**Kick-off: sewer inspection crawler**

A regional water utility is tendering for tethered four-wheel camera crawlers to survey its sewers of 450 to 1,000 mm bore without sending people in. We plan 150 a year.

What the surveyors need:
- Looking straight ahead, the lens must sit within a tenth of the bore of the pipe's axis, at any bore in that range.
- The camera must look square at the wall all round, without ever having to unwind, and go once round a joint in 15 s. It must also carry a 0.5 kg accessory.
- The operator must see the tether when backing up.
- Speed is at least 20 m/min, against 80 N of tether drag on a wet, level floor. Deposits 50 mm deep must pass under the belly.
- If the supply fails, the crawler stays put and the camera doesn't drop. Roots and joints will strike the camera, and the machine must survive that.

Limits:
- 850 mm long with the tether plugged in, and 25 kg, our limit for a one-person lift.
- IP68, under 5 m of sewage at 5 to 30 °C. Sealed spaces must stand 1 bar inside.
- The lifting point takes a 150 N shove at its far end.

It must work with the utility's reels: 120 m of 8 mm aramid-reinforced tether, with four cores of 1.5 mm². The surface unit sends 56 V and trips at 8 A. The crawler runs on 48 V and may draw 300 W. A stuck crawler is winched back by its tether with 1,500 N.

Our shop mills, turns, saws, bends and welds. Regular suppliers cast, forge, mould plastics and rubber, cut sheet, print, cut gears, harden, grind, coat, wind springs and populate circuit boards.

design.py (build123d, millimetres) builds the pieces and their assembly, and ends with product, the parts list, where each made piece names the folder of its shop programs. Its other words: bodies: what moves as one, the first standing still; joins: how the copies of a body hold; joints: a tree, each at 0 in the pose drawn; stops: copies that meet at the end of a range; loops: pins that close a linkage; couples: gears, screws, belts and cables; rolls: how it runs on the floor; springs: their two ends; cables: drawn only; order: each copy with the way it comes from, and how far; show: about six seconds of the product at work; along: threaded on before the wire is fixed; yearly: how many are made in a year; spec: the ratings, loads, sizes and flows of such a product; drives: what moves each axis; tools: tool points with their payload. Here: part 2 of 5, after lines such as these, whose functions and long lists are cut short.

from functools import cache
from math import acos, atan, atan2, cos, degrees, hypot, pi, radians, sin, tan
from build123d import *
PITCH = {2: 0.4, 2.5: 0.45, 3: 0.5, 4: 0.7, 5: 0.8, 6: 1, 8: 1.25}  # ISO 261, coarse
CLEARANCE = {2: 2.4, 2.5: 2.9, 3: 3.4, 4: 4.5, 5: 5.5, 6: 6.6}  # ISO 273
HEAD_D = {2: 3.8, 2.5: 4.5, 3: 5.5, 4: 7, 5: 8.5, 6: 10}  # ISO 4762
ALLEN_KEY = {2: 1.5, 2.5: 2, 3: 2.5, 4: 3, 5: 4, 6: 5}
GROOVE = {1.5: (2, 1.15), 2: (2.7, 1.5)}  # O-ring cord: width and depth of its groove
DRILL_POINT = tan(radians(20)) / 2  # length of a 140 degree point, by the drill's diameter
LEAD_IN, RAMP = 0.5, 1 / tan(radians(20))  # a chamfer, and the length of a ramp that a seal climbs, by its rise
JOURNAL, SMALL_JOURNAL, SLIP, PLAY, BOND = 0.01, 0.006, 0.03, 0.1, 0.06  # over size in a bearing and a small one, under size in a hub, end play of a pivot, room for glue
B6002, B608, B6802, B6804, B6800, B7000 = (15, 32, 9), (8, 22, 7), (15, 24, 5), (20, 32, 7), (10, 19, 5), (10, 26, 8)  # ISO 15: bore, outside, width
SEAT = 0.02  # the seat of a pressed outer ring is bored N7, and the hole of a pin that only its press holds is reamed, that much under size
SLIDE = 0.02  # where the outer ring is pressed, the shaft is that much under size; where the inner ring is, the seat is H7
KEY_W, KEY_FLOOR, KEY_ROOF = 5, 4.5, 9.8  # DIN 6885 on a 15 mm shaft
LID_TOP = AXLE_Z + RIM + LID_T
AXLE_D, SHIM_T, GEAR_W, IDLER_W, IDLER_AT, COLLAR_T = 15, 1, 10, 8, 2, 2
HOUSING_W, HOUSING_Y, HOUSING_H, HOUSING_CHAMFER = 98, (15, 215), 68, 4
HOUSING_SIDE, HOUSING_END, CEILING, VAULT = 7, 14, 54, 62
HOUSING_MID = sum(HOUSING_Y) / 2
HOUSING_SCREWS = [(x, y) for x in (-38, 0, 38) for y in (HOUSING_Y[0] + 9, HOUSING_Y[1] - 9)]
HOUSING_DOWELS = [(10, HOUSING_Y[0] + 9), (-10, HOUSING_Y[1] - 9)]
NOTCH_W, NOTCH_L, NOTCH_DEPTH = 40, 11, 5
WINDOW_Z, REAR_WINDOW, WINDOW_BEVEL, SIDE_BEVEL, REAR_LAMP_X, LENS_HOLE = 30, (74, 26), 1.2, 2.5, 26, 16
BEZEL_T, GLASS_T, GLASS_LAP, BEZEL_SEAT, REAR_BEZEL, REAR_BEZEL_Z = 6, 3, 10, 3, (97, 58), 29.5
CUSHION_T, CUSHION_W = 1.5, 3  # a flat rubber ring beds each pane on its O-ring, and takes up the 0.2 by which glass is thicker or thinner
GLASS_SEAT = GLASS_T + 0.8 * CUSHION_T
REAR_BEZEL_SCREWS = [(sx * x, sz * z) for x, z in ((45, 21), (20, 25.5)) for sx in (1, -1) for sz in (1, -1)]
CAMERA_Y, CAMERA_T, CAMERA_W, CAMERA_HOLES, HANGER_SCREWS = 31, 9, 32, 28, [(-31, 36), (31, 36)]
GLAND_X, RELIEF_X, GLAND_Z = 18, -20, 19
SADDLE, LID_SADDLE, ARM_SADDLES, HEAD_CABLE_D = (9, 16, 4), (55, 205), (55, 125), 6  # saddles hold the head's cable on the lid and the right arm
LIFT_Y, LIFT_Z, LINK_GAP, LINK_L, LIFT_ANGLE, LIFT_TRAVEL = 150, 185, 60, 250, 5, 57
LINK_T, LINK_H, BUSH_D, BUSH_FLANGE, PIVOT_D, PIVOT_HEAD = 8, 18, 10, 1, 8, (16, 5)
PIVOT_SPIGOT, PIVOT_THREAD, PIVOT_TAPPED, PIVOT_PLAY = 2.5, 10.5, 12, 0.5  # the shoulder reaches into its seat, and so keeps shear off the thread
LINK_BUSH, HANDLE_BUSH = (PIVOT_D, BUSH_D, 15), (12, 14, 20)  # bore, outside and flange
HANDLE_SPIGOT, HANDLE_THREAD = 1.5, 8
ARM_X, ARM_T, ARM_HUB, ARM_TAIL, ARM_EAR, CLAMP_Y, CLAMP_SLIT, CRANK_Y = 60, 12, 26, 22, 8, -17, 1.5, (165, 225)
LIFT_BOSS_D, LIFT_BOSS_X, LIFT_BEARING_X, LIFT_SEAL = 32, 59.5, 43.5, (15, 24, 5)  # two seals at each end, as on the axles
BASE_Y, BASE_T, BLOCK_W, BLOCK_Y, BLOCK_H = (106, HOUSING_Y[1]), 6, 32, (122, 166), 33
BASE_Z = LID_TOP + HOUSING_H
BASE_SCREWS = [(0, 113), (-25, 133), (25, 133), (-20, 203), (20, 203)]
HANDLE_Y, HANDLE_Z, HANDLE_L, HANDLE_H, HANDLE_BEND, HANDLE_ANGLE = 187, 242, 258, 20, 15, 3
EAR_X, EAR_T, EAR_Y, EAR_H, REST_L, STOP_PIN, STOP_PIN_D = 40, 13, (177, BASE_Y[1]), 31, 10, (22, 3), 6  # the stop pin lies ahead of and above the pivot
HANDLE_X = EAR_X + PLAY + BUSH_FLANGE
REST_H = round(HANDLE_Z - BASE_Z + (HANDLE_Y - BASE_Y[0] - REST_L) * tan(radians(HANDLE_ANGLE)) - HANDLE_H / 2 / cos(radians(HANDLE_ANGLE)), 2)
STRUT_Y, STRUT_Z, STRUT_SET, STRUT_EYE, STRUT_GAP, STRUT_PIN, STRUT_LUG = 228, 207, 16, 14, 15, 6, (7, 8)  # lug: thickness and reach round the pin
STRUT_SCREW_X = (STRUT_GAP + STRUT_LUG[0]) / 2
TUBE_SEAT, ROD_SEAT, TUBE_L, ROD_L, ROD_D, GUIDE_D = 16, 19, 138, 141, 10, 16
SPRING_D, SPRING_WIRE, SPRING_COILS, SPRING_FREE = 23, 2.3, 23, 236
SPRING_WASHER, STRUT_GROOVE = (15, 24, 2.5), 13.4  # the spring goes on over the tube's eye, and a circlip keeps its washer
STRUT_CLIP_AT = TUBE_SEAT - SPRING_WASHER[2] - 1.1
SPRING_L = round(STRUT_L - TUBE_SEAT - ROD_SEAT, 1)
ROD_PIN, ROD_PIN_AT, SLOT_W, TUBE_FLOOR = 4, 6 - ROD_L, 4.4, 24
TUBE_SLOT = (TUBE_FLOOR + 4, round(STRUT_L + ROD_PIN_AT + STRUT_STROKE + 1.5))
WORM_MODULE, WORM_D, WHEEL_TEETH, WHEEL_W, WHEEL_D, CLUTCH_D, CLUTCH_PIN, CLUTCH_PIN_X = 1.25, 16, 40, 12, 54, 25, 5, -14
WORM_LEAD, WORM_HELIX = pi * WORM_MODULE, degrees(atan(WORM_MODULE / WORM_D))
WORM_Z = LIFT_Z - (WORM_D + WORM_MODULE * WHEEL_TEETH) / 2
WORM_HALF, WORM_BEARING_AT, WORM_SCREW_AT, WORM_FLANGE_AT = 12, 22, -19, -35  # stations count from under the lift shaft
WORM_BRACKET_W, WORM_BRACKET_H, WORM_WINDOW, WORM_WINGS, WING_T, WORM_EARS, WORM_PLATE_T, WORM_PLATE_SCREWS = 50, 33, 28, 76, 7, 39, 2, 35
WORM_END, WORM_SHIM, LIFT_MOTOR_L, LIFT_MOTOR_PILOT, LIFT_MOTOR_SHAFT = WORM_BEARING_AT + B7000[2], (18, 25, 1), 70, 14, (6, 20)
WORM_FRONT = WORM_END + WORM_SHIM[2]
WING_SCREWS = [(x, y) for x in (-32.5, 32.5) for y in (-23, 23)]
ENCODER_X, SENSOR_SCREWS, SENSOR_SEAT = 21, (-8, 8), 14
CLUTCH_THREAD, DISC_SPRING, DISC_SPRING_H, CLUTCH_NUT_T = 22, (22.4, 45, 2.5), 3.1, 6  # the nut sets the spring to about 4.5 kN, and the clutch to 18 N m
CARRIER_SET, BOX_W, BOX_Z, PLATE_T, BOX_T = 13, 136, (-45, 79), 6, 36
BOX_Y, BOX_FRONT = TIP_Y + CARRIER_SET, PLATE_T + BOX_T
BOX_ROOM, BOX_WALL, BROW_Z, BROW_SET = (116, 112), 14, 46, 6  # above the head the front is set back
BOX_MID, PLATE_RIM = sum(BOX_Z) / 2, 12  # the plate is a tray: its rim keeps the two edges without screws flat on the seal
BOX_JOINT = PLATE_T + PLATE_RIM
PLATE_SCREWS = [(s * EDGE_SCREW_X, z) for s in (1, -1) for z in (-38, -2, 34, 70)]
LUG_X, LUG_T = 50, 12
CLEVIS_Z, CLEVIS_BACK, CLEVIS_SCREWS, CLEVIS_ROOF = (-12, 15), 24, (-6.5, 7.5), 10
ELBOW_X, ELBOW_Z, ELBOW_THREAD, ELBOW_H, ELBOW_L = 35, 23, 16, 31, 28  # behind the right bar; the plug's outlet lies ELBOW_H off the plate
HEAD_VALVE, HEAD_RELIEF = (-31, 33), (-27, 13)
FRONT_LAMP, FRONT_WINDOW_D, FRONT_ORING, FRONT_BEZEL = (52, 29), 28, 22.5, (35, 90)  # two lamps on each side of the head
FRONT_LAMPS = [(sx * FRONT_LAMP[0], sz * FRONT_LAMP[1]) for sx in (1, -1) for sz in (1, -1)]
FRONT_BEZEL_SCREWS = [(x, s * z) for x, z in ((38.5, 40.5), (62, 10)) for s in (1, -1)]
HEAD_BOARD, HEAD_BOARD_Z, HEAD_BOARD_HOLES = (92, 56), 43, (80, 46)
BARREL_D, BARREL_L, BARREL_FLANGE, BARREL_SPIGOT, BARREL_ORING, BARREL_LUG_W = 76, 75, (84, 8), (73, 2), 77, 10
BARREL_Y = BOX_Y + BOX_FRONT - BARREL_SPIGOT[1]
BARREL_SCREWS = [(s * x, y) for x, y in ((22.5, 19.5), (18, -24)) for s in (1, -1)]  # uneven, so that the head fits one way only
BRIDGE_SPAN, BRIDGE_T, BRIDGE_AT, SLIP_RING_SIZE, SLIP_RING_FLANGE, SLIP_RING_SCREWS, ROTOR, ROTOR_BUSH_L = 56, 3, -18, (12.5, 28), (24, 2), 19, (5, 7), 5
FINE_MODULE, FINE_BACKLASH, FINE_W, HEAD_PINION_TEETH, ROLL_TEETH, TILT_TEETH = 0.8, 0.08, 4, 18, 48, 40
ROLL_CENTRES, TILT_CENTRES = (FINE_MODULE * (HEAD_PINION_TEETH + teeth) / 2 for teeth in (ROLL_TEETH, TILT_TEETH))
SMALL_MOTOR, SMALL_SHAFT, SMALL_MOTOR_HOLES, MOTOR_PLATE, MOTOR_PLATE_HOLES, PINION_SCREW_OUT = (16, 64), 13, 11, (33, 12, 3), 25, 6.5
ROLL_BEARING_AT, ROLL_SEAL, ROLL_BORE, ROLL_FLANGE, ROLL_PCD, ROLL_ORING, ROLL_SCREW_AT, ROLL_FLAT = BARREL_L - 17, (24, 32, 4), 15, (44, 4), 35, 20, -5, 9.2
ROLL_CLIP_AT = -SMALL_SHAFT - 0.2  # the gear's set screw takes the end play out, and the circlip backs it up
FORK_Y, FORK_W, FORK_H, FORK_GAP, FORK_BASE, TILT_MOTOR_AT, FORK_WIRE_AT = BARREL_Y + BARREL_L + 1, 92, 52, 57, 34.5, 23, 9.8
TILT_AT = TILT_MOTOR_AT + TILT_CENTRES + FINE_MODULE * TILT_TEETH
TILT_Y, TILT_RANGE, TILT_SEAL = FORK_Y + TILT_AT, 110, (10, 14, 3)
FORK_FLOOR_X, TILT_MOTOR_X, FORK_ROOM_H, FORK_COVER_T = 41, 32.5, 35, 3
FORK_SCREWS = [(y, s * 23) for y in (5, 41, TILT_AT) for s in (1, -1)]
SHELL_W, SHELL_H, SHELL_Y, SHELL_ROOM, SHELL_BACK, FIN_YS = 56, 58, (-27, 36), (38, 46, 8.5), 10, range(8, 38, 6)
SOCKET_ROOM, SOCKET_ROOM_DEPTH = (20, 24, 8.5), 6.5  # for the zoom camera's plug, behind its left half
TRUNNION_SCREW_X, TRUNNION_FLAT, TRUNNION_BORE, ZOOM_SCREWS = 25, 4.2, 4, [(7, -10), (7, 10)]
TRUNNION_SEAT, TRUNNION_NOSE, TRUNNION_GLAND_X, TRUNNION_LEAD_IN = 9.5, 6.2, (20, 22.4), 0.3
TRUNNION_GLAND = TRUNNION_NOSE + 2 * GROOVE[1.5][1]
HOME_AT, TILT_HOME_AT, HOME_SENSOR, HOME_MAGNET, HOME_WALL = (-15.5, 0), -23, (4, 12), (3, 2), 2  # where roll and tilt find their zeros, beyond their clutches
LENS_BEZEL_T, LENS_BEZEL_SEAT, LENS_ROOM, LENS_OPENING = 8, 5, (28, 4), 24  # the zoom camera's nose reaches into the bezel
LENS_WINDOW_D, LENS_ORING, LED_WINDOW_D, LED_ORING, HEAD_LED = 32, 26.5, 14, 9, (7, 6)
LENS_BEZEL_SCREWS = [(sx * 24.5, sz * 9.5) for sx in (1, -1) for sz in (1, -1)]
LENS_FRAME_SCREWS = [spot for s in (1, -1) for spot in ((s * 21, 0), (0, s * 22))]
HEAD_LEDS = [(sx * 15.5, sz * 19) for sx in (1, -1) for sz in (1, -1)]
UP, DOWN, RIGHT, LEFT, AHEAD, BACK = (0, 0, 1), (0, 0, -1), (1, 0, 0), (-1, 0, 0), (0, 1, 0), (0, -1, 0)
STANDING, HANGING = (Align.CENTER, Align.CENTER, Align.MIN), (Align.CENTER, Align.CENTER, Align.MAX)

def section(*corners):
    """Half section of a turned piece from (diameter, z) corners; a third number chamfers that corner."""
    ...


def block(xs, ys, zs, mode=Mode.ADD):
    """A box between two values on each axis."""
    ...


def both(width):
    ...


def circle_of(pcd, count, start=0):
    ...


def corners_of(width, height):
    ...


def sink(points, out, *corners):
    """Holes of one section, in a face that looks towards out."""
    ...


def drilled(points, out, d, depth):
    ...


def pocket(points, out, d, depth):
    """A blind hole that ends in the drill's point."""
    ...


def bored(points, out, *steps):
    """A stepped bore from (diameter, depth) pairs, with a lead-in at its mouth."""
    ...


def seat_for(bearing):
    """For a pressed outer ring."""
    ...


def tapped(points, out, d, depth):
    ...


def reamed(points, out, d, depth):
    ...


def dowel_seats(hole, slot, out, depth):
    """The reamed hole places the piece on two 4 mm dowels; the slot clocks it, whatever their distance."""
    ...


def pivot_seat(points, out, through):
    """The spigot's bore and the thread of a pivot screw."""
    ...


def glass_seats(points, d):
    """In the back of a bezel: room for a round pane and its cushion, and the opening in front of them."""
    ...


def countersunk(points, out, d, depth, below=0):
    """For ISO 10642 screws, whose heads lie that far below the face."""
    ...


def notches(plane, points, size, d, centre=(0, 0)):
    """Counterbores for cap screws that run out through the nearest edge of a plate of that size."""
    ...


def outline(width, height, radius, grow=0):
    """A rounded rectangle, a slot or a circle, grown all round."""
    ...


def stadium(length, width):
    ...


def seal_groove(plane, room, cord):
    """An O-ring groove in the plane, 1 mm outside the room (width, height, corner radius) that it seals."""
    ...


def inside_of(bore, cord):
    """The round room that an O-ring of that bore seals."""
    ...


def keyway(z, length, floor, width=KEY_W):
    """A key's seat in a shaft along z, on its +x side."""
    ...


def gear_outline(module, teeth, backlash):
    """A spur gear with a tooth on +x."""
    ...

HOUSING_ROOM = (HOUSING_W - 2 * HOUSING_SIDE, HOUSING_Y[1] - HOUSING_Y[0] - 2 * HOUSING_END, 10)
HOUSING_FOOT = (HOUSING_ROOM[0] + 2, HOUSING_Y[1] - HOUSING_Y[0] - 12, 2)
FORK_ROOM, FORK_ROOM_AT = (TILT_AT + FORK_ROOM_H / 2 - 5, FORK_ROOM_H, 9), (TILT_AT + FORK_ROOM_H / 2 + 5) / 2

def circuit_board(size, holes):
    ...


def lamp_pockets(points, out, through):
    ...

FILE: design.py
@cache
def make_lift_housing():
    (y0, y1), shaft_z, pin_z = HOUSING_Y, LIFT_Z - LID_TOP, STRUT_Z - LID_TOP
    inner, (lug_t, lug_r) = y0 + HOUSING_END, STRUT_LUG
    with BuildPart() as housing:
        block(both(HOUSING_W), HOUSING_Y, (0, HOUSING_H))
        chamfer(housing.edges().group_by(Axis.Z)[-1], HOUSING_CHAMFER)
        with Locations((0, LIFT_Y, shaft_z)):
            Cylinder(LIFT_BOSS_D / 2, 2 * LIFT_BOSS_X, rotation=(0, 90, 0))
        for s in (1, -1):  # lugs for the strut
            block((s * STRUT_GAP / 2, s * (STRUT_GAP / 2 + lug_t)), (y1, STRUT_Y + lug_r), (pin_z - lug_r, pin_z + lug_r))
        bored([(STRUT_GAP / 2 + lug_t, STRUT_Y, pin_z)], RIGHT, (STRUT_PIN, STRUT_GAP + 2 * lug_t))
        drilled([(STRUT_SCREW_X, STRUT_Y, pin_z + lug_r)], UP, 3, lug_r)  # for the pin's set screw
        extrude(Plane((0, y0, HOUSING_H)) * outline(NOTCH_W, 2 * NOTCH_L, 6), -NOTCH_DEPTH, mode=Mode.SUBTRACT)
        foot = Plane((0, HOUSING_MID, 0), RIGHT, DOWN)
        extrude(foot * outline(*HOUSING_ROOM), -CEILING, mode=Mode.SUBTRACT)
        vault_l = BASE_Y[0] - inner
        extrude(Plane((0, inner + vault_l / 2, CEILING)) * outline(HOUSING_ROOM[0], vault_l, HOUSING_ROOM[2]), VAULT - CEILING, mode=Mode.SUBTRACT)
        extrude(Plane((0, LIFT_Y, CEILING)) * outline(26, 56, 10), VAULT - CEILING, mode=Mode.SUBTRACT)  # room for the worm wheel
        seal_groove(foot, HOUSING_FOOT, 2)
        tapped([(x, y, 0) for x, y in HOUSING_SCREWS], DOWN, 4, 8.5)
        dowel_seats(*[(x, y, 0) for x, y in reversed(HOUSING_DOWELS)], DOWN, 6)
        tapped([(x, y, HOUSING_H) for x, y in BASE_SCREWS], UP, 5, 9.3)
        countersunk([(x, y, HOUSING_H) for x, y in HANGER_SCREWS], UP, 3, HOUSING_H - VAULT)
        for s in (1, -1):
            bored([(s * LIFT_BOSS_X, LIFT_Y, shaft_z)], (s, 0, 0), (B6802[1] - SEAT, LIFT_BOSS_X - LIFT_BEARING_X), (21, LIFT_BOSS_X - HOUSING_ROOM[0] / 2))
        lamp_pockets([(x, y0, WINDOW_Z) for x in both(2 * REAR_LAMP_X)], BACK, HOUSING_END + 1)
        drilled([(0, y0, WINDOW_Z)], BACK, LENS_HOLE, HOUSING_END)
        seal_groove(Plane((0, y0, WINDOW_Z), RIGHT, BACK), stadium(*REAR_WINDOW), 2)
        tapped([(x, y0, REAR_BEZEL_Z + z) for x, z in REAR_BEZEL_SCREWS], BACK, 3, 6)
        drilled([(x, y1, GLAND_Z) for x in (GLAND_X, RELIEF_X)], AHEAD, 12, HOUSING_END + 1)
    return housing.part


@cache
def make_rear_bezel():
    """A frame that presses the window onto its O-ring, through a cushion."""
    window = Plane((0, WINDOW_Z - REAR_BEZEL_Z, 0))
    with BuildPart() as frame:
        Box(*REAR_BEZEL, BEZEL_T, align=(Align.CENTER, Align.CENTER, Align.MIN))
        chamfer(frame.edges().group_by(Axis.Z)[-1].filter_by(Axis.Y), SIDE_BEVEL)
        extrude(outline(*REAR_BEZEL, 1.5), BEZEL_T, mode=Mode.INTERSECT)
        extrude(window * outline(*stadium(*REAR_WINDOW), GLASS_LAP / 2 + PLAY), GLASS_SEAT, mode=Mode.SUBTRACT)
        extrude(window * outline(*stadium(*REAR_WINDOW)), BEZEL_T, mode=Mode.SUBTRACT)
        chamfer(frame.faces().sort_by(Axis.Z)[-1].inner_wires()[0].edges(), WINDOW_BEVEL)
        extrude(notches(Plane.XY.offset(BEZEL_SEAT), REAR_BEZEL_SCREWS, REAR_BEZEL, 3), BEZEL_T, mode=Mode.SUBTRACT)
        drilled([(x, y, 0) for x, y in REAR_BEZEL_SCREWS], DOWN, CLEARANCE[3], BEZEL_T)
    return frame.part


@cache
def make_rear_cushion():
    """Cut from rubber sheet."""
    with BuildPart() as cushion:
        with BuildSketch():
            add(outline(*stadium(*REAR_WINDOW), GLASS_LAP / 2))
            add(outline(*stadium(*REAR_WINDOW), GLASS_LAP / 2 - CUSHION_W - 1), mode=Mode.SUBTRACT)
        extrude(amount=CUSHION_T)
    return cushion.part


@cache
def make_camera_hanger():
    """Carries the rear camera under the housing's roof; it shares the housing's origin."""
    back = CAMERA_Y + CAMERA_T
    with BuildPart() as hanger:
        block(both(2 * HANGER_SCREWS[1][0] + 8), (CAMERA_Y, back + 3), (VAULT - 5, VAULT))
        with BuildSketch(Plane.XZ.offset(-back)):
            with Locations((0, VAULT)):
                Rectangle(CAMERA_W + 4, VAULT - WINDOW_Z + CAMERA_W / 2 + 2, align=(Align.CENTER, Align.MAX))
        extrude(amount=-3)
        fillet([e for e in hanger.edges().filter_by(Axis.Y) if abs(e.center().Z - VAULT + 5) < PLAY and abs(e.center().X) < CAMERA_W and e.center().Y > back], 6)
        drilled([(x, y, VAULT) for x, y in HANGER_SCREWS], UP, 3, 5)
        drilled([(x, back, WINDOW_Z + z) for x, z in corners_of(CAMERA_HOLES, CAMERA_HOLES)], BACK, CLEARANCE[2], 3)
        drilled([(0, back, WINDOW_Z)], BACK, 12, 3)
    return hanger.part


# ---------------------------------------------------------------- Lift drive


LIFT_SHAFT_D, ARM_KEY, LIFT_CLIP_X = AXLE_D - SLIDE, (ARM_X + ARM_T / 2 - 0.5, 10), LIFT_BEARING_X + B6802[2]


@cache
def make_lift_shaft():
    end, d = ARM_X + ARM_T, LIFT_SHAFT_D
    with BuildPart() as shaft:
        revolve(section((0, -end), (d, -end, 0.8), (d, end, 0.8), (0, end)), Axis.Z)
        for s in (1, -1):
            revolve(section((14.3, s * LIFT_CLIP_X), (16, s * LIFT_CLIP_X), (16, s * (LIFT_CLIP_X + 1.1)), (14.3, s * (LIFT_CLIP_X + 1.1))), Axis.Z, mode=Mode.SUBTRACT)  # DIN 471
            keyway(s * ARM_KEY[0], ARM_KEY[1], KEY_FLOOR)
        drilled([(0, d / 2, CLUTCH_PIN_X)], AHEAD, CLUTCH_PIN, d)
    return shaft.part


CLUTCH_NUT_AT, CLUTCH_THREAD_AT, CLUTCH_BOSS = WHEEL_W / 2 + DISC_SPRING_H, WHEEL_W / 2 + 1.5, 28


@cache
def make_clutch_hub():
    back, flange, seat, end = CLUTCH_PIN_X - 6, -WHEEL_W / 2, CLUTCH_D - SLIP, CLUTCH_NUT_AT + CLUTCH_NUT_T + 1
    relief, start = CLUTCH_THREAD - 2.4, CLUTCH_THREAD_AT
    with BuildPart() as hub:
        revolve(section((AXLE_D, back, LEAD_IN), (CLUTCH_BOSS, back, LEAD_IN), (CLUTCH_BOSS, flange - 4), (36, flange - 4, LEAD_IN), (36, flange), (seat, flange), (seat, start - 2), (relief, start - 2),
                        (relief, start), (CLUTCH_THREAD, start), (CLUTCH_THREAD, end, 0.9), (AXLE_D, end, LEAD_IN)), Axis.Z)
        drilled([(0, CLUTCH_BOSS / 2, CLUTCH_PIN_X)], AHEAD, CLUTCH_PIN, CLUTCH_BOSS)
    return hub.part


WORM_TIP, WORM_ROOT, WORM_NECK = WORM_D + 2 * WORM_MODULE, WORM_D - 2.5 * WORM_MODULE, 12.4
WORM_SOCKET, WORM_RECESS = WORM_END + WORM_FLANGE_AT + LIFT_MOTOR_SHAFT[1] + 0.5, 20  # the recess clears the bearings' inner rings
WORM_GAP = WORM_LEAD / 2 - 2.5 * WORM_MODULE * tan(radians(20))  # width of the groove's floor


@cache
def make_worm():
    """One start, right-handed; the groove passes +x at z = 0. It runs between two bearings, and the motor's shaft enters its hollow end."""
    journal, mouth = B7000[0] + JOURNAL, WORM_GAP / 2 + (WORM_TIP + 1 - WORM_ROOT) / 2 * tan(radians(20))
    half = [(WORM_TIP, WORM_HALF - 1.5), (WORM_NECK, WORM_HALF + 1.5), (WORM_NECK, WORM_BEARING_AT), (journal, WORM_BEARING_AT), (journal, WORM_END, LEAD_IN), (0, WORM_END)]
    with BuildPart() as turn:
        with BuildLine():
            Helix(WORM_LEAD, WORM_LEAD, WORM_D / 2)
        sweep(section((WORM_ROOT, -WORM_GAP / 2), (WORM_TIP + 1, -mouth), (WORM_TIP + 1, mouth), (WORM_ROOT, WORM_GAP / 2)), is_frenet=True)
    with BuildPart() as worm:
        revolve(section(*[(d, -z, *edge) for d, z, *edge in reversed(half)], *half), Axis.Z)
        for k in range(-4, 4):
            with Locations((0, 0, k * WORM_LEAD)):
                add(turn.part, mode=Mode.SUBTRACT)
        reamed([(0, 0, -WORM_END)], DOWN, LIFT_MOTOR_SHAFT[0], WORM_SOCKET)
        drilled([(WORM_NECK / 2, 0, WORM_SCREW_AT)], RIGHT, 3, WORM_NECK / 2)
    return worm.part


@cache
def make_worm_bracket():
    """Its origin is on the worm's axis, under the lift shaft. Both seats and the motor's pilot are one bore."""
    ys, seat, floor = (WORM_FLANGE_AT, WORM_FRONT), LID_TOP - WORM_Z, WORM_FRONT + WORM_END
    with BuildPart() as bracket:
        block(both(WORM_BRACKET_W), ys, both(WORM_BRACKET_H))
        block(both(WORM_BRACKET_W), both(2 * WORM_BEARING_AT), (SENSOR_SEAT, WORM_BRACKET_H), Mode.SUBTRACT)
        block(both(WORM_WINGS), ys, (seat, seat + WING_T))
        extrude(outline(WORM_WINDOW, 2 * WORM_BEARING_AT, 5.5), WORM_BRACKET_H, both=True, mode=Mode.SUBTRACT)
        bored([(0, WORM_FRONT, 0)], AHEAD, (B7000[1], floor), (WORM_RECESS, floor + 1), (LIFT_MOTOR_PILOT, WORM_FRONT - WORM_FLANGE_AT))
        tapped([(x, WORM_FLANGE_AT, 0) for x in both(WORM_EARS)], BACK, 3, 6)
        tapped([(x, WORM_FRONT, 0) for x in both(WORM_PLATE_SCREWS)], AHEAD, 3, 5)
        drilled([(x, y, seat) for x, y in WING_SCREWS], DOWN, CLEARANCE[4], WING_T)
        tapped([(ENCODER_X, y, SENSOR_SEAT) for y in SENSOR_SCREWS], UP, 2, 5)
    return bracket.part


@cache
def make_worm_bearing_plate():
    with BuildPart() as plate:
        with BuildSketch():
            RectangleRounded(WORM_PLATE_SCREWS + 10, WORM_BRACKET_H - 3, 4)
            Circle(WORM_RECESS / 2, mode=Mode.SUBTRACT)
            with GridLocations(WORM_PLATE_SCREWS, 0, 2, 1):
                Circle(CLEARANCE[3] / 2, mode=Mode.SUBTRACT)
        extrude(amount=WORM_PLATE_T)
    return plate.part


# ---------------------------------------------------------------- Lift linkage and handle


def lower_arm(side):
    """The right arm (side 1) or the left; its origin is the middle of the lift shaft, and it points along y."""
    tip, middle = LUG_X + PLAY + BUSH_FLANGE, side * (ARM_X + ARM_T / 2)
    with BuildPart() as arm:
        with BuildSketch(Plane.YZ) as flank:
            Circle(ARM_HUB / 2)
            with Locations((LINK_L / 2, 0)):
                SlotCenterToCenter(LINK_L, LINK_H)
            Rectangle(ARM_TAIL, 2 * ARM_EAR, align=(Align.MAX, Align.CENTER))
            fillet([v for v in flank.vertices() if 0 < v.X < ARM_HUB and abs(abs(v.Y) - LINK_H / 2) < PLAY], 12)
            fillet([v for v in flank.vertices() if -ARM_HUB / 2 < v.X < -PLAY and abs(abs(v.Y) - ARM_EAR) < PLAY], 3.5)
        extrude(amount=ARM_X + ARM_T)
        with BuildSketch():
            Polygon((ARM_X, -ARM_HUB), (ARM_X + ARM_T, -ARM_HUB), (ARM_X + ARM_T, CRANK_Y[0]), (tip + LINK_T, CRANK_Y[1]), (tip + LINK_T, LINK_L + LINK_H),
                    (tip, LINK_L + LINK_H), (tip, CRANK_Y[1]), (ARM_X, CRANK_Y[0]), align=None)
        extrude(amount=ARM_HUB, both=True, mode=Mode.INTERSECT)
        if side < 0:
            mirror(about=Plane.YZ, mode=Mode.REPLACE)
        bored([(side * (ARM_X + ARM_T), 0, 0)], (side, 0, 0), (AXLE_D, ARM_T))
        bored([(side * (tip + LINK_T), LINK_L, 0)], (side, 0, 0), (BUSH_D, LINK_T))
        across = (middle - ARM_T, middle + ARM_T)
        block(across, (0, KEY_ROOF), both(KEY_W), Mode.SUBTRACT)
        block(across, (-ARM_HUB, 0), both(CLAMP_SLIT), Mode.SUBTRACT)
        sink([(middle, CLAMP_Y, ARM_EAR + 1)], UP, (CLEARANCE[4], 0), (CLEARANCE[4], -ARM_EAR - 1), (4, -ARM_EAR - 1), (4, -ARM_HUB), (0, -ARM_HUB))
        if side > 0:
            tapped([(middle, y, LINK_H / 2) for y in ARM_SADDLES], UP, 3, 6)
    return arm.part


@cache
def make_right_arm():
    return lower_arm(1)


@cache
def make_left_arm():
    return lower_arm(-1)


@cache
def make_upper_bar():
    with BuildPart() as bar:
        with BuildSketch():
            SlotCenterToCenter(LINK_L, LINK_H)
            with GridLocations(LINK_L, 0, 2, 1):
                Circle(BUSH_D / 2, mode=Mode.SUBTRACT)
        extrude(amount=LINK_T)
    return bar.part


@cache
def make_lift_base():
    handle_z = HANDLE_Z - BASE_Z
    with BuildPart() as base:
        extrude(Plane((0, sum(BASE_Y) / 2, 0)) * outline(HOUSING_W, BASE_Y[1] - BASE_Y[0], 2), BASE_T)
        block(both(BLOCK_W), BLOCK_Y, (0, BLOCK_H))
        for s in (1, -1):
            out = (s, 0, 0)
            block((s * (EAR_X - EAR_T), s * EAR_X), EAR_Y, (0, EAR_H))
            block((s * EAR_X, s * (HOUSING_W / 2 - 2)), (BASE_Y[0], BASE_Y[0] + REST_L), (0, REST_H))  # the handle lies on these
            pivot_seat([(s * BLOCK_W / 2, LIFT_Y, LIFT_Z + LINK_GAP - BASE_Z)], out, through=False)
            bored([(s * EAR_X, HANDLE_Y, handle_z)], out, (HANDLE_BUSH[0], HANDLE_SPIGOT), (HANDLE_THREAD, EAR_T))
            bored([(s * EAR_X, HANDLE_Y + STOP_PIN[0], handle_z + STOP_PIN[1])], out, (STOP_PIN_D - SEAT, EAR_T))
        countersunk([(x, y, BASE_T) for x, y in BASE_SCREWS], UP, 5, BASE_T)
    return base.part


@cache
def make_handle():
    """Flat bar, bent twice; its origin is on the pivot's axis, and it reaches along -y."""
    with BuildPart() as handle:
        for grow, mode in ((LINK_T, Mode.ADD), (0, Mode.SUBTRACT)):
            extrude(outline(2 * HANDLE_X, 2 * (HANDLE_L - LINK_T), HANDLE_BEND, grow), HANDLE_H / 2, both=True, mode=mode)
        split(bisect_by=Plane((0, HANDLE_H / 2, 0), z_dir=BACK))
        for s in (1, -1):
            drilled([(s * HANDLE_X, 0, 0)], (-s, 0, 0), HANDLE_BUSH[1], LINK_T)
    return handle.part


PIVOT_SHOULDER, PIVOT_SOCKET = LINK_T + BUSH_FLANGE + PIVOT_PLAY, (5, 3.5)
PIVOT_RELIEF, HANDLE_RELIEF = PIVOT_SPIGOT + 1.5, HANDLE_SPIGOT + 2


def shoulder_screw(shoulder, spigot, thread, neck, relief, tip):
    """z = 0 is the face that it is screwed into; spigot, relief and tip end that far below it."""
    d, top = shoulder - SLIP, PIVOT_SHOULDER + PIVOT_HEAD[1]
    with BuildPart() as screw:
        revolve(section((0, -tip), (thread, -tip, 0.7 * PITCH[thread]), (thread, -relief), (neck, -relief), (neck, -spigot), (d, -spigot, 0.2),
                        (d, PIVOT_SHOULDER), (PIVOT_HEAD[0], PIVOT_SHOULDER), (PIVOT_HEAD[0], top, 0.8), (0, top)), Axis.Z)
        pocket([(0, 0, top)], UP, PIVOT_SOCKET[0], 4.5)
        with BuildSketch(Plane.XY.offset(top)):
            RegularPolygon(PIVOT_SOCKET[0] / 2, 6, major_radius=False)
        extrude(amount=-PIVOT_SOCKET[1], mode=Mode.SUBTRACT)
    return screw.part


@cache
def make_pivot_screw():
    return shoulder_screw(PIVOT_D, PIVOT_SPIGOT, 6, 4.6, PIVOT_RELIEF, PIVOT_THREAD)


@cache
def make_handle_screw():
    return shoulder_screw(HANDLE_BUSH[0], HANDLE_SPIGOT, HANDLE_THREAD, 6.4, HANDLE_RELIEF, EAR_T)


@cache
def make_clevis():
    """Its origin is on the upper bars' front pivot."""
    with BuildPart() as clevis:
        block(both(BLOCK_W), (-CLEVIS_BACK, CARRIER_SET), CLEVIS_Z)
        extrude(Plane((0, -CLEVIS_BACK, CLEVIS_ROOF)) * outline(STRUT_GAP, 2 * (CLEVIS_BACK - STRUT_SET + 10), 4), CLEVIS_Z[0] - CLEVIS_ROOF, mode=Mode.SUBTRACT)
        bored([(BLOCK_W / 2, -STRUT_SET, 0)], RIGHT, (STRUT_PIN, BLOCK_W))
        for s in (1, -1):
            pivot_seat([(s * BLOCK_W / 2, 0, 0)], (s, 0, 0), through=False)
        drilled([(STRUT_SCREW_X, -STRUT_SET, CLEVIS_Z[1])], UP, 3, CLEVIS_Z[1])  # for the pin's set screw
        tapped([(0, CARRIER_SET, z) for z in CLEVIS_SCREWS], AHEAD, 5, 8.5)
    return clevis.part


STRUT_BORE, STRUT_BUSH, STRUT_BUSH_L = ROD_D + 0.2, 8, 10


@cache
def make_strut_tube():
    """Its origin is its eye."""
    groove = [(STRUT_EYE, STRUT_CLIP_AT), (STRUT_GROOVE, STRUT_CLIP_AT), (STRUT_GROOVE, STRUT_CLIP_AT + 1.1), (STRUT_EYE, STRUT_CLIP_AT + 1.1)]  # DIN 471
    with BuildPart() as tube:
        revolve(section((0, -7), (STRUT_EYE, -7, 1.5), *groove, (STRUT_EYE, TUBE_SEAT + LEAD_IN), (GUIDE_D, TUBE_SEAT + LEAD_IN, LEAD_IN), (GUIDE_D, TUBE_L, 1.2),
                        (STRUT_BORE, TUBE_L), (STRUT_BORE, TUBE_FLOOR), (0, TUBE_FLOOR - STRUT_BORE * DRILL_POINT)), Axis.Z)
        drilled([(STRUT_EYE / 2, 0, 0)], RIGHT, STRUT_BUSH, STRUT_EYE)
        with BuildSketch(Plane.YZ):  # the slot lets the water out too
            with Locations((0, sum(TUBE_SLOT) / 2)):
                SlotCenterToCenter(TUBE_SLOT[1] - TUBE_SLOT[0], SLOT_W, rotation=90)
        extrude(amount=GUIDE_D, both=True, mode=Mode.SUBTRACT)
    return tube.part


@cache
def make_strut_rod():
    """Its origin is its eye, and it reaches along -z."""
    with BuildPart() as rod:
        revolve(section((0, -ROD_L), (ROD_D, -ROD_L, 1), (ROD_D, -ROD_SEAT - 6), (GUIDE_D, -ROD_SEAT - 6, 1.2), (GUIDE_D, -ROD_SEAT), (SPRING_D, -ROD_SEAT), (SPRING_D, 3 - ROD_SEAT, LEAD_IN),
                        (STRUT_EYE, 3 - ROD_SEAT), (STRUT_EYE, 7, 1.5), (0, 7)), Axis.Z)
        drilled([(STRUT_EYE / 2, 0, 0)], RIGHT, STRUT_BUSH, STRUT_EYE)
        drilled([(ROD_D / 2, 0, ROD_PIN_AT)], RIGHT, ROD_PIN - SEAT, ROD_D)
    return rod.part


@cache
def make_lift_spring():
    with BuildPart() as spring:
        with BuildSketch():
            Circle(SPRING_D / 2)
            Circle(SPRING_D / 2 - SPRING_WIRE, mode=Mode.SUBTRACT)
        extrude(amount=SPRING_L)
    return spring.part


# ---------------------------------------------------------------- Head carrier


PLATE_PORTS = [((ELBOW_X, ELBOW_Z), ELBOW_THREAD), (HEAD_VALVE, 6), (HEAD_RELIEF, 12)]  # the cable's socket, the head's fill valve and its relief valve


@cache
def make_carrier_plate():
    with BuildPart() as plate:
        joint = Plane((0, BOX_JOINT, BOX_MID), RIGHT, BACK)
        extrude(joint * outline(BOX_W, BOX_Z[1] - BOX_Z[0], 1.5), BOX_JOINT)
        extrude(joint * outline(*BOX_ROOM, 7), PLATE_RIM, mode=Mode.SUBTRACT)
        for s in (1, -1):
            block((s * (LUG_X - LUG_T), s * LUG_X), (-CARRIER_SET - 8, 0), both(LINK_H))
            pivot_seat([(s * LUG_X, -CARRIER_SET, 0)], (s, 0, 0), through=True)
        extrude(notches(Plane.XZ, PLATE_SCREWS, (BOX_W, BOX_Z[1] - BOX_Z[0]), 3, (0, BOX_MID)), BEZEL_SEAT - PLATE_T, mode=Mode.SUBTRACT)
        drilled([(x, 0, z) for x, z in PLATE_SCREWS], BACK, CLEARANCE[3], BOX_JOINT)
        drilled([(0, 0, LINK_GAP + z) for z in CLEVIS_SCREWS], BACK, CLEARANCE[5], PLATE_T)
        for (x, z), thread in PLATE_PORTS:
            drilled([(x, 0, z)], BACK, thread, PLATE_T)
    return plate.part

@cache
def make_carrier_box():
    """Its front carries the lamps and the head, whose gears reach into it."""
    back, front = Plane((0, BOX_JOINT, BOX_MID), RIGHT, BACK), Plane((0, BOX_FRONT, 0), RIGHT, AHEAD)
    reach = BARREL_SPIGOT[0] / 2 - 1
    with BuildPart() as box:
        extrude(back * outline(BOX_W, BOX_Z[1] - BOX_Z[0], 1.5), BOX_JOINT - BOX_FRONT)
        block(both(BOX_W), (BOX_FRONT - BROW_SET, BOX_FRONT), (BROW_Z, BOX_Z[1]), Mode.SUBTRACT)
        extrude(back * outline(*BOX_ROOM, 7), BOX_JOINT + BOX_WALL - BOX_FRONT, mode=Mode.SUBTRACT)
        with BuildSketch(front) as opening:  # four lugs stand in it for the barrel's screws
            Circle(reach)
            for x, y in BARREL_SCREWS:
                with Locations((1.5 * x, 1.5 * y)):
                    SlotCenterToCenter(hypot(x, y), BARREL_LUG_W, rotation=degrees(atan2(y, x)), mode=Mode.SUBTRACT)
            fillet([v for v in opening.vertices() if hypot(v.X, v.Y) > reach - PLAY and abs(v.Y) > PLAY], 3.5)
        extrude(amount=-BOX_WALL, mode=Mode.SUBTRACT)
        bored([(0, BOX_FRONT, 0)], AHEAD, (BARREL_SPIGOT[0], BARREL_SPIGOT[1] + PLAY))
        drilled([(x, BOX_FRONT, -y) for x, y in BARREL_SCREWS], AHEAD, CLEARANCE[4], BOX_WALL)
        seal_groove(back, (*BOX_ROOM, 7), 2)
        seal_groove(front, inside_of(BARREL_ORING, 1.5), 1.5)
        tapped([(x, BOX_JOINT, z) for x, z in PLATE_SCREWS], BACK, 3, 6)
        tapped([(x, BOX_FRONT - BOX_WALL, HEAD_BOARD_Z + z) for x, z in corners_of(*HEAD_BOARD_HOLES)], BACK, 3, 4.8)
        lamp_pockets([(x, BOX_FRONT, z) for x, z in FRONT_LAMPS], AHEAD, BOX_WALL)
        for x, z in FRONT_LAMPS:
            seal_groove(Plane((x, BOX_FRONT, z), RIGHT, AHEAD), inside_of(FRONT_ORING, 2), 2)
        tapped([(s * x, BOX_FRONT, z) for x, z in FRONT_BEZEL_SCREWS for s in (1, -1)], AHEAD, 3, 7)
    return box.part


@cache
def make_lamp_bezel():
    """It presses the two windows of one side onto their O-rings, through their cushions; its origin is on the head's axis."""
    lamps = [(x, y, 0) for x, y in FRONT_LAMPS[:2]]
    with BuildPart() as frame:
        with BuildSketch():
            with Locations(((BOX_W - FRONT_BEZEL[0]) / 2, 0)):
                RectangleRounded(*FRONT_BEZEL, 1.5)
            Circle(BARREL_FLANGE[0] / 2 + 0.5, mode=Mode.SUBTRACT)
        extrude(amount=BEZEL_T)
        glass_seats(lamps, FRONT_WINDOW_D)
        countersunk([(x, y, BEZEL_T) for x, y in FRONT_BEZEL_SCREWS], UP, 3, BEZEL_T)
    return frame.part


@cache
def make_head_board():
    with BuildPart() as board:
        circuit_board(HEAD_BOARD, HEAD_BOARD_HOLES)
    return board.part


# ---------------------------------------------------------------- Camera head; the round pieces' z points ahead


ROLL_LEAD_HOLE, ROLL_LEAD_D, MOTOR_ROOM = (9.5, ROLL_CENTRES - 7), 9, SMALL_MOTOR[1] + 8  # the lead turns behind the motor, into a channel that is open to the motor's room all along
BARREL_POCKETS = [circle_of(2 * ROLL_CENTRES, 1, angle)[0] for angle in (90, 205, 270, 335)]  # the roll motor's room, and three like it to save weight


@cache
def make_roll_barrel():
    (flange, rim), (spigot, face), seat = BARREL_FLANGE, BARREL_SPIGOT, B6804[1] - SEAT
    with BuildPart() as barrel:
        revolve(section((seat, 0, LEAD_IN), (spigot - 0.05, 0, 0.4), (spigot - 0.05, face), (flange, face), (flange, rim, 1), (BARREL_D, rim), (BARREL_D, BARREL_L, 2),
                        (seat, BARREL_L, LEAD_IN), (seat, ROLL_BEARING_AT), (28, ROLL_BEARING_AT), (28, B6804[2]), (seat, B6804[2])), Axis.Z)
        drilled([(x, y, 0) for x, y in BARREL_POCKETS], DOWN, SMALL_MOTOR[0] + 0.5, MOTOR_ROOM)
        drilled([(*ROLL_LEAD_HOLE, 0)], DOWN, ROLL_LEAD_D, MOTOR_ROOM)
        tapped([*[(x, ROLL_CENTRES, 0) for x in both(MOTOR_PLATE_HOLES)], *[(x, 0, 0) for x in both(BRIDGE_SPAN)]], DOWN, 3, 6)
        tapped([(x, y, 0) for x, y in BARREL_SCREWS], DOWN, 4, 9.5)
    return barrel.part


@cache
def make_slip_ring_bridge():
    """It carries the slip ring's stator and the roll's home sensor behind the roll gear."""
    with BuildPart() as bridge:
        with BuildSketch():
            SlotCenterToCenter(BRIDGE_SPAN, 10)
            Circle(SLIP_RING_FLANGE[0] / 2 + 1)
            Circle(SLIP_RING_SIZE[0] / 2 + PLAY, mode=Mode.SUBTRACT)
        extrude(amount=BRIDGE_T)
        drilled([(x, 0, 0) for x in both(BRIDGE_SPAN)], DOWN, CLEARANCE[3], BRIDGE_T)
        drilled([(0, y, 0) for y in both(SLIP_RING_SCREWS)], DOWN, 2, BRIDGE_T)
        drilled([(*HOME_AT, 0)], DOWN, HOME_SENSOR[0] + PLAY, BRIDGE_T)
    return bridge.part


ROLL_SHAFT_D, ROLL_TRACK = B6804[0] - SLIDE, (ROLL_BEARING_AT + B6804[2], FORK_Y - BARREL_Y)


@cache
def make_roll_shaft():
    """It shares the barrel's origin. The seals' track is hardened."""
    d, (shoulder, flange), clip, rim = ROLL_SHAFT_D, ROLL_TRACK, ROLL_CLIP_AT, ROLL_FLANGE[0] - 0.05
    with BuildPart() as shaft:
        revolve(section((ROLL_BORE, clip - 3, LEAD_IN), (d, clip - 3, LEAD_IN), (d, clip - 1.3), (19, clip - 1.3), (19, clip), (d, clip), (d, shoulder),
                        (ROLL_SEAL[0], shoulder, 0.4), (ROLL_SEAL[0], flange), (rim, flange), (rim, flange + ROLL_FLANGE[1], LEAD_IN), (ROLL_BORE, flange + ROLL_FLANGE[1], LEAD_IN)), Axis.Z)
        block((ROLL_FLAT, d), both(d), (ROLL_SCREW_AT - 3, ROLL_SCREW_AT + 3), Mode.SUBTRACT)
        countersunk([(x, y, flange) for x, y in circle_of(ROLL_PCD, 4, 45)], DOWN, 3, ROLL_FLANGE[1])
    return shaft.part


@cache
def make_roll_gear():
    """It shares the barrel's origin."""
    bore = B6804[0]
    with BuildPart() as gear:
        extrude(Plane.XY.offset(-SMALL_SHAFT) * gear_outline(FINE_MODULE, ROLL_TEETH, FINE_BACKLASH), FINE_W)
        revolve(section((0, FINE_W - SMALL_SHAFT), (29, FINE_W - SMALL_SHAFT), (29, -1, 0.3), (23, -1), (23, 0), (0, 0)), Axis.Z)
        bored([(0, 0, 0)], UP, (bore, SMALL_SHAFT))
        drilled([(14.5, 0, ROLL_SCREW_AT)], RIGHT, 3, 14.5)
        pocket([(*HOME_AT, -SMALL_SHAFT)], DOWN, HOME_MAGNET[0] + PLAY, HOME_MAGNET[1])
    return gear.part


@cache
def make_head_pinion():
    """Its origin is its motor's face."""
    teeth_at, hub_at = SMALL_SHAFT - FINE_W, MOTOR_PLATE[2] + 0.7
    with BuildPart() as pinion:
        extrude(Plane.XY.offset(teeth_at) * gear_outline(FINE_MODULE, HEAD_PINION_TEETH, FINE_BACKLASH), FINE_W)
        revolve(section((0, hub_at), (11, hub_at, 0.3), (11, teeth_at), (0, teeth_at)), Axis.Z)
        drilled([(0, 0, SMALL_SHAFT)], UP, 3, SMALL_SHAFT)
        drilled([(5.5, 0, PINION_SCREW_OUT)], RIGHT, 2.5, 5.5)
    return pinion.part


@cache
def make_motor_plate():
    length, width, thick = MOTOR_PLATE
    with BuildPart() as plate:
        extrude(outline(*stadium(length, width)), thick)
        drilled([(0, 0, thick)], UP, 5, thick)
        drilled([(x, 0, thick) for x in both(MOTOR_PLATE_HOLES)], UP, CLEARANCE[3], thick)
        countersunk([(x, 0, thick) for x in both(SMALL_MOTOR_HOLES)], UP, 2, thick)
    return plate.part


def fork_outline():
    with BuildSketch() as sketch:
        Rectangle(TILT_AT, FORK_H, align=(Align.MIN, Align.CENTER))
        with Locations((TILT_AT, 0)):
            RectangleRounded(FORK_H - 4, FORK_H, 16)
    return sketch.sketch


@cache
def make_fork():
    """Its origin is on the roll axis, at its back."""
    cheek = FORK_W / 2
    with BuildPart() as fork:
        extrude(Plane.YZ * fork_outline(), cheek, both=True)
        extrude(Plane((0, FORK_BASE + TILT_AT, 0)) * outline(FORK_GAP, 2 * TILT_AT, 5.5), FORK_H, both=True, mode=Mode.SUBTRACT)
        for s in (1, -1):
            out = (s, 0, 0)
            face = Plane((s * cheek, FORK_ROOM_AT, 0), AHEAD, out)
            extrude(face * outline(*FORK_ROOM), FORK_FLOOR_X - cheek, mode=Mode.SUBTRACT)
            seal_groove(face, FORK_ROOM, 1.5)
            tapped([(s * cheek, y, z) for y, z in FORK_SCREWS], out, 2.5, 6)
            bored([(s * FORK_FLOOR_X, TILT_AT, 0)], out, seat_for(B6800), (TILT_SEAL[1], B6800[2] + 2 * TILT_SEAL[2] + 0.5), (TILT_SEAL[0] + 1, FORK_FLOOR_X - FORK_GAP / 2))
        extrude(Plane((TILT_MOTOR_X, TILT_MOTOR_AT, 0), UP, RIGHT) * outline(*stadium(FORK_ROOM_H - 1, 18)), FORK_FLOOR_X - TILT_MOTOR_X, mode=Mode.SUBTRACT)
        drilled([(TILT_MOTOR_X, TILT_MOTOR_AT, 0)], RIGHT, SMALL_MOTOR[0] + 0.5, TILT_MOTOR_X + FORK_FLOOR_X)
        tapped([(TILT_MOTOR_X, TILT_MOTOR_AT, z) for z in both(MOTOR_PLATE_HOLES)], RIGHT, 3, 6)
        reamed([(FORK_FLOOR_X, TILT_MOTOR_AT + TILT_CENTRES, 0)], RIGHT, 4, 7.2)
        bored([(0, 0, 0)], BACK, ROLL_FLANGE, (ROLL_BORE, FORK_WIRE_AT + 3.7))
        drilled([(-FORK_FLOOR_X, FORK_WIRE_AT, 0)], LEFT, 7, FORK_FLOOR_X)
        drilled([(-FORK_FLOOR_X, TILT_AT + TILT_HOME_AT, 0)], LEFT, HOME_SENSOR[0] + PLAY, FORK_FLOOR_X - FORK_GAP / 2 - HOME_WALL)
        seal_groove(Plane((0, ROLL_FLANGE[1], 0), RIGHT, BACK), inside_of(ROLL_ORING, 1.5), 1.5)
        tapped([(x, ROLL_FLANGE[1], z) for x, z in circle_of(ROLL_PCD, 4, 45)], BACK, 3, 5)
    return fork.part


@cache
def make_fork_cover():
    with BuildPart() as cover:
        extrude(fork_outline(), FORK_COVER_T)
        countersunk([(x, y, FORK_COVER_T) for x, y in FORK_SCREWS], UP, 2.5, FORK_COVER_T)
    return cover.part


TRUNNION_D, TRUNNION_TRACK = B6800[0] - SLIDE, (-B6800[2] - 2 * TILT_SEAL[2] - 1, -B6800[2])


def trunnion(collar):
    """z = 0 is the bearing's outer face; the flat for the set screw looks along y. The seat's shoulder closes the gland, and a ramp leads the seals' lips onto their hardened track."""
    d, seat, rise = TRUNNION_D, TRUNNION_SEAT - SLIDE, 0.4
    end, shoulder, flat, ramp = (x - FORK_FLOOR_X for x in (SHELL_ROOM[0] / 2, TRUNNION_GLAND_X[1] + PLAY, TRUNNION_SCREW_X, SHELL_W / 2 + LEAD_IN))
    revolve(section((0, end), (TRUNNION_NOSE - 2 * rise, end), (TRUNNION_NOSE, end + rise * RAMP), (TRUNNION_NOSE, shoulder), (seat, shoulder, 0.2), (seat, ramp), (d, ramp + (d - seat) / 2 * RAMP),
                    (d, 0), (12.5, 0), (12.5, collar), (0, collar)), Axis.Z)
    block(both(d), (TRUNNION_FLAT, d), (flat - 1.8, flat + 1.8), Mode.SUBTRACT)


@cache
def make_tilt_gear():
    with BuildPart() as gear:
        trunnion(0.5)
        extrude(Plane.XY.offset(0.5) * gear_outline(FINE_MODULE, TILT_TEETH, FINE_BACKLASH), FINE_W)
    return gear.part


@cache
def make_hollow_trunnion():
    with BuildPart() as pin:
        trunnion(1.5)
        bored([(0, 0, 1.5)], UP, (TRUNNION_BORE, FORK_FLOOR_X))
        sink([(0, 0, SHELL_ROOM[0] / 2 - FORK_FLOOR_X)], DOWN, (TRUNNION_BORE + 2 * TRUNNION_LEAD_IN, 0), (TRUNNION_BORE, -TRUNNION_LEAD_IN), (0, -TRUNNION_LEAD_IN))
    return pin.part


@cache
def make_tilt_idler():
    with BuildPart() as gear:
        extrude(Plane.XY.offset(0.5) * gear_outline(FINE_MODULE, TILT_TEETH, FINE_BACKLASH), FINE_W)
        revolve(section((0, PLAY), (10, PLAY), (10, FINE_W + 1 - PLAY), (0, FINE_W + 1 - PLAY)), Axis.Z)
        drilled([(0, 0, FINE_W + 1)], UP, 4.05, FINE_W + 1)
    return gear.part


@cache
def make_camera_shell():
    """Its origin is where the roll and tilt axes cross."""
    front = Plane((0, SHELL_Y[1], 0), RIGHT, AHEAD)
    (floor, step), edge, way = (x - SHELL_W / 2 for x in TRUNNION_GLAND_X), TRUNNION_LEAD_IN, TRUNNION_NOSE + 0.3
    with BuildPart() as shell:
        extrude(front * outline(SHELL_W, SHELL_H, 2), SHELL_Y[0] - SHELL_Y[1])
        extrude(front * outline(*SHELL_ROOM), SHELL_Y[0] + SHELL_BACK - SHELL_Y[1], mode=Mode.SUBTRACT)
        extrude(Plane(((SOCKET_ROOM[0] - SHELL_ROOM[0]) / 2, SHELL_Y[0] + SHELL_BACK, 0), RIGHT, AHEAD) * outline(*SOCKET_ROOM), -SOCKET_ROOM_DEPTH, mode=Mode.SUBTRACT)
        seal_groove(front, SHELL_ROOM, 1.5)
        tapped([(x, SHELL_Y[1], z) for x, z in LENS_BEZEL_SCREWS], AHEAD, 3, 6)
        for s in (1, -1):
            for y in FIN_YS[:-1]:  # cooling fins
                block(both(SHELL_W), (y, y + 3.5), (s * SHELL_H / 2, s * (SHELL_H / 2 - 2.5)), Mode.SUBTRACT)
            sink([(s * SHELL_W / 2, 0, 0)], (s, 0, 0), (TRUNNION_SEAT + 2 * edge, 0), (TRUNNION_SEAT, -edge), (TRUNNION_SEAT, step), (TRUNNION_GLAND + 2 * edge, step), (TRUNNION_GLAND, step - edge),
                 (TRUNNION_GLAND, floor), (way, floor), (way, -SHELL_W / 2), (0, -SHELL_W / 2))
            sink([(s * TRUNNION_SCREW_X, 0, SHELL_H / 2)], UP, (CLEARANCE[3], 0), (CLEARANCE[3], -18), (3, -18), (3, -SHELL_H / 2), (0, -SHELL_H / 2))
        countersunk([(x, SHELL_Y[0], z) for x, z in ZOOM_SCREWS], BACK, 3, SHELL_BACK)
        drilled([(-SHELL_W / 2, TILT_HOME_AT, 0)], LEFT, HOME_MAGNET[0] + PLAY, HOME_MAGNET[1] + 0.5)  # the magnet is potted over
    return shell.part


@cache
def make_lens_bezel():
    """It closes the shell. The LEDs lie in its pockets, and its front has an O-ring's groove for each of the five windows."""
    top, leds = LENS_BEZEL_T, [(x, y, LENS_BEZEL_T) for x, y in HEAD_LEDS]
    with BuildPart() as bezel:
        extrude(outline(SHELL_W, SHELL_H, 2), top)
        drilled([(0, 0, top)], UP, LENS_OPENING, top)
        drilled([(0, 0, 0)], DOWN, *LENS_ROOM)
        seal_groove(Plane.XY.offset(top), inside_of(LENS_ORING, 2), 2)
        drilled(leds, UP, HEAD_LED[0] + PLAY, HEAD_LED[1] + 0.2)
        drilled(leds, UP, 3, top)
        for led in leds:
            seal_groove(Plane(led), inside_of(LED_ORING, 1.5), 1.5)
        tapped([(x, y, top) for x, y in LENS_FRAME_SCREWS], UP, 2.5, 4.8)
        extrude(notches(Plane.XY.offset(LENS_BEZEL_SEAT), LENS_BEZEL_SCREWS, (SHELL_W, SHELL_H), 3), top, mode=Mode.SUBTRACT)
        drilled([(x, y, 0) for x, y in LENS_BEZEL_SCREWS], DOWN, CLEARANCE[3], top)
    return bezel.part


@cache
def make_lens_frame():
    """It presses the five windows onto their O-rings, through their cushions, and keeps the LEDs' light out of the lens."""
    with BuildPart() as frame:
        extrude(outline(SHELL_W, SHELL_H, 2), BEZEL_T)
        chamfer(frame.edges().group_by(Axis.Z)[-1], 1.5)
        glass_seats([(0, 0, 0)], LENS_WINDOW_D)
        glass_seats([(x, y, 0) for x, y in HEAD_LEDS], LED_WINDOW_D)
        countersunk([(x, y, BEZEL_T) for x, y in LENS_FRAME_SCREWS], UP, 2.5, BEZEL_T)
        extrude(notches(Plane.XY, LENS_BEZEL_SCREWS, (SHELL_W, SHELL_H), 3), BEZEL_T, mode=Mode.SUBTRACT)
    return frame.part


# ---------------------------------------------------------------- Bought parts


def hexagon(across, z, depth, mode=Mode.ADD):
    with BuildSketch(Plane.XY.offset(z)) as sketch:
        RegularPolygon(across / 2, 6, major_radius=False)
    extrude(sketch.sketch, depth, mode=mode)


@cache
def make_cap_screw(d, length):
    with BuildPart() as screw:
        revolve(section((0, -length), (d, -length, 0.12 * d), (d, 0), (HEAD_D[d], 0), (HEAD_D[d], d, 0.1 * d), (0, d)), Axis.Z)
        hexagon(ALLEN_KEY[d], d, -0.55 * d, Mode.SUBTRACT)
    return screw.part


@cache
def make_flat_screw(d, length):
    with BuildPart() as screw:
        revolve(section((0, -length), (d, -length, 0.1 * d), (d, -0.62 * d), (2.24 * d, 0), (0, 0)), Axis.Z)
        hexagon(0.62 * d, 0, -0.44 * d, Mode.SUBTRACT)
    return screw.part


@cache
def make_set_screw(d, length):
    with BuildPart() as screw:
        revolve(section((0, -length), (d, -length, 0.12 * d), (d, 0), (0, 0)), Axis.Z)
        hexagon(d / 2, 0, -0.39 * length, Mode.SUBTRACT)
    return screw.part


@cache
def make_ring(bore, outside, length):
    """A washer, shim, bush, spring pin, magnet ring or rubber ring."""
    with BuildPart() as ring:
        revolve(section((bore, 0), (outside, 0), (outside, length), (bore, length)), Axis.Z)
    return ring.part


def make_cushion(d):
    """For a round pane; it is drawn free."""
    return make_ring(d - 2 * CUSHION_W, d, CUSHION_T)


@cache
def make_disc(d, length):
    """A dowel, magnet, sensor, contact insert or round window."""
    edge = min(0.1 * d, 0.4)
    with BuildPart() as disc:
        revolve(section((0, 0), (d, 0, edge), (d, length, edge), (0, length)), Axis.Z)
    return disc.part


@cache
def make_bearing_ring(size, outer):
    """The outer ring carries the seals, which lie a little below its faces."""
    bore, outside, width = size
    race, lip = (bore + part * (outside - bore) for part in (0.32, 0.55))
    seat, track = (outside, [(lip, 0), (lip, 0.2), (race + 0.6, 0.2)]) if outer else (bore, [(race, 0)])
    with BuildPart() as ring:
        revolve(section((seat, 0, 0.3), *track, *[(d, width - z) for d, z in reversed(track)], (seat, width, 0.3)), Axis.Z)
    return ring.part


@cache
def make_worm_bearing_ring(outer):
    """The balls are drawn as one ring, which turns with the inner race."""
    bore, outside, width = B7000
    middle, ball = (bore + outside) / 2, 0.6 * (outside - bore) / 2
    seat, land = (outside, middle + 0.6 * ball) if outer else (bore, middle - 0.6 * ball)
    with BuildPart() as ring:
        revolve(section((seat, 0, 0.3), (land, 0), (land, width), (seat, width, 0.3)), Axis.Z)
        with Locations((0, 0, width / 2)):
            Torus(middle / 2, ball / 2 + SLIDE * outer, mode=Mode.SUBTRACT if outer else Mode.ADD)
    return ring.part


@cache
def make_lip_seal(size):
    """Its lip stands a little inside the shaft, and its open side looks along z."""
    shaft, outside, width = size
    wall = min(1, (outside - shaft) / 6)
    heel, lip, case = shaft + wall, shaft + 2.6 * wall, outside - 2 * wall
    with BuildPart() as seal:
        revolve(section((heel, 0), (outside, 0, 0.3), (outside, width), (case, width), (case, 1.2 * wall), (lip, 1.2 * wall), (lip, 0.8 * width),
                        (heel, 0.8 * width), (shaft - 0.3, 0.6 * width), (heel, 0.3 * width)), Axis.Z)
    return seal.part


@cache
def make_o_ring(bore, cord):
    with BuildPart() as ring:
        Torus((bore + cord) / 2, cord / 2)
    return ring.part


@cache
def make_cord_seal(room, cord):
    """An O-ring as it lies in the groove round a room; z = 0 is the sealed joint."""
    width, depth = GROOVE[cord]
    path = (Pos(0, 0, -depth / 2) * outline(*room, 1 + width / 2)).wire()
    with BuildPart() as ring:
        with BuildSketch(Plane(path @ 0, z_dir=path % 0)):
            Circle(cord / 2)
        sweep(path=path)
    return ring.part


@cache
def make_circlip(groove, outside, thick, lug):
    """DIN 471; its two lugs stand that far out from the groove's floor."""
    with BuildPart() as clip:
        revolve(section((groove, 0), (outside, 0), (outside, thick), (groove, thick)), Axis.Z, revolution_arc=335)
        for start in (0, 310):
            revolve(Rot(0, 0, start) * section((groove, 0), (groove + 2 * lug, 0), (groove + 2 * lug, thick), (groove, thick)), Axis.Z, revolution_arc=25)
        drilled([(x, y, thick) for angle in (12.5, 322.5) for x, y in circle_of(groove + lug, 1, angle)], UP, lug / 2, thick)
    return clip.part


@cache
def make_key(length, floor, width=KEY_W):
    """As it lies in its shaft's keyway."""
    with BuildPart() as key:
        with BuildSketch(Plane.YZ.offset(floor)):
            SlotOverall(length, width, rotation=90)
        extrude(amount=width)
    return key.part


@cache
def make_bush(size):
    (bore, outside, flange), end = size, LINK_T + BUSH_FLANGE
    with BuildPart() as bush:
        revolve(section((bore, 0), (flange, 0), (flange, BUSH_FLANGE), (outside, BUSH_FLANGE), (outside, end, 0.3), (bore, end, 0.2)), Axis.Z)
    return bush.part


@cache
def make_nut(d, across, height):
    with BuildPart() as nut:
        hexagon(across, 0, height)
        drilled([(0, 0, height)], UP, d, height)
    return nut.part


@cache
def make_slotted_nut():
    with BuildPart() as nut:
        revolve(section((CLUTCH_THREAD, 0), (34, 0), (34, CLUTCH_NUT_T, 1), (CLUTCH_THREAD, CLUTCH_NUT_T)), Axis.Z)
        with PolarLocations(17, 4):
            Box(4, 4, 2 * CLUTCH_NUT_T, mode=Mode.SUBTRACT)
    return nut.part


@cache
def make_disc_spring():
    """As the nut presses it; free, it is 3.5 high."""
    bore, outside, thick = DISC_SPRING
    with BuildPart() as spring:
        revolve(section((outside - 2, 0), (outside, 0), (outside, thick), (bore + 2, DISC_SPRING_H), (bore, DISC_SPRING_H), (bore, DISC_SPRING_H - thick)), Axis.Z)
    return spring.part


@cache
def make_standoff(height):
    with BuildPart() as standoff:
        hexagon(5, 0, height)
        Cylinder(1.5, 4, align=HANGING)
        drilled([(0, 0, height)], UP, 3, min(height - 1, 7))
    return standoff.part
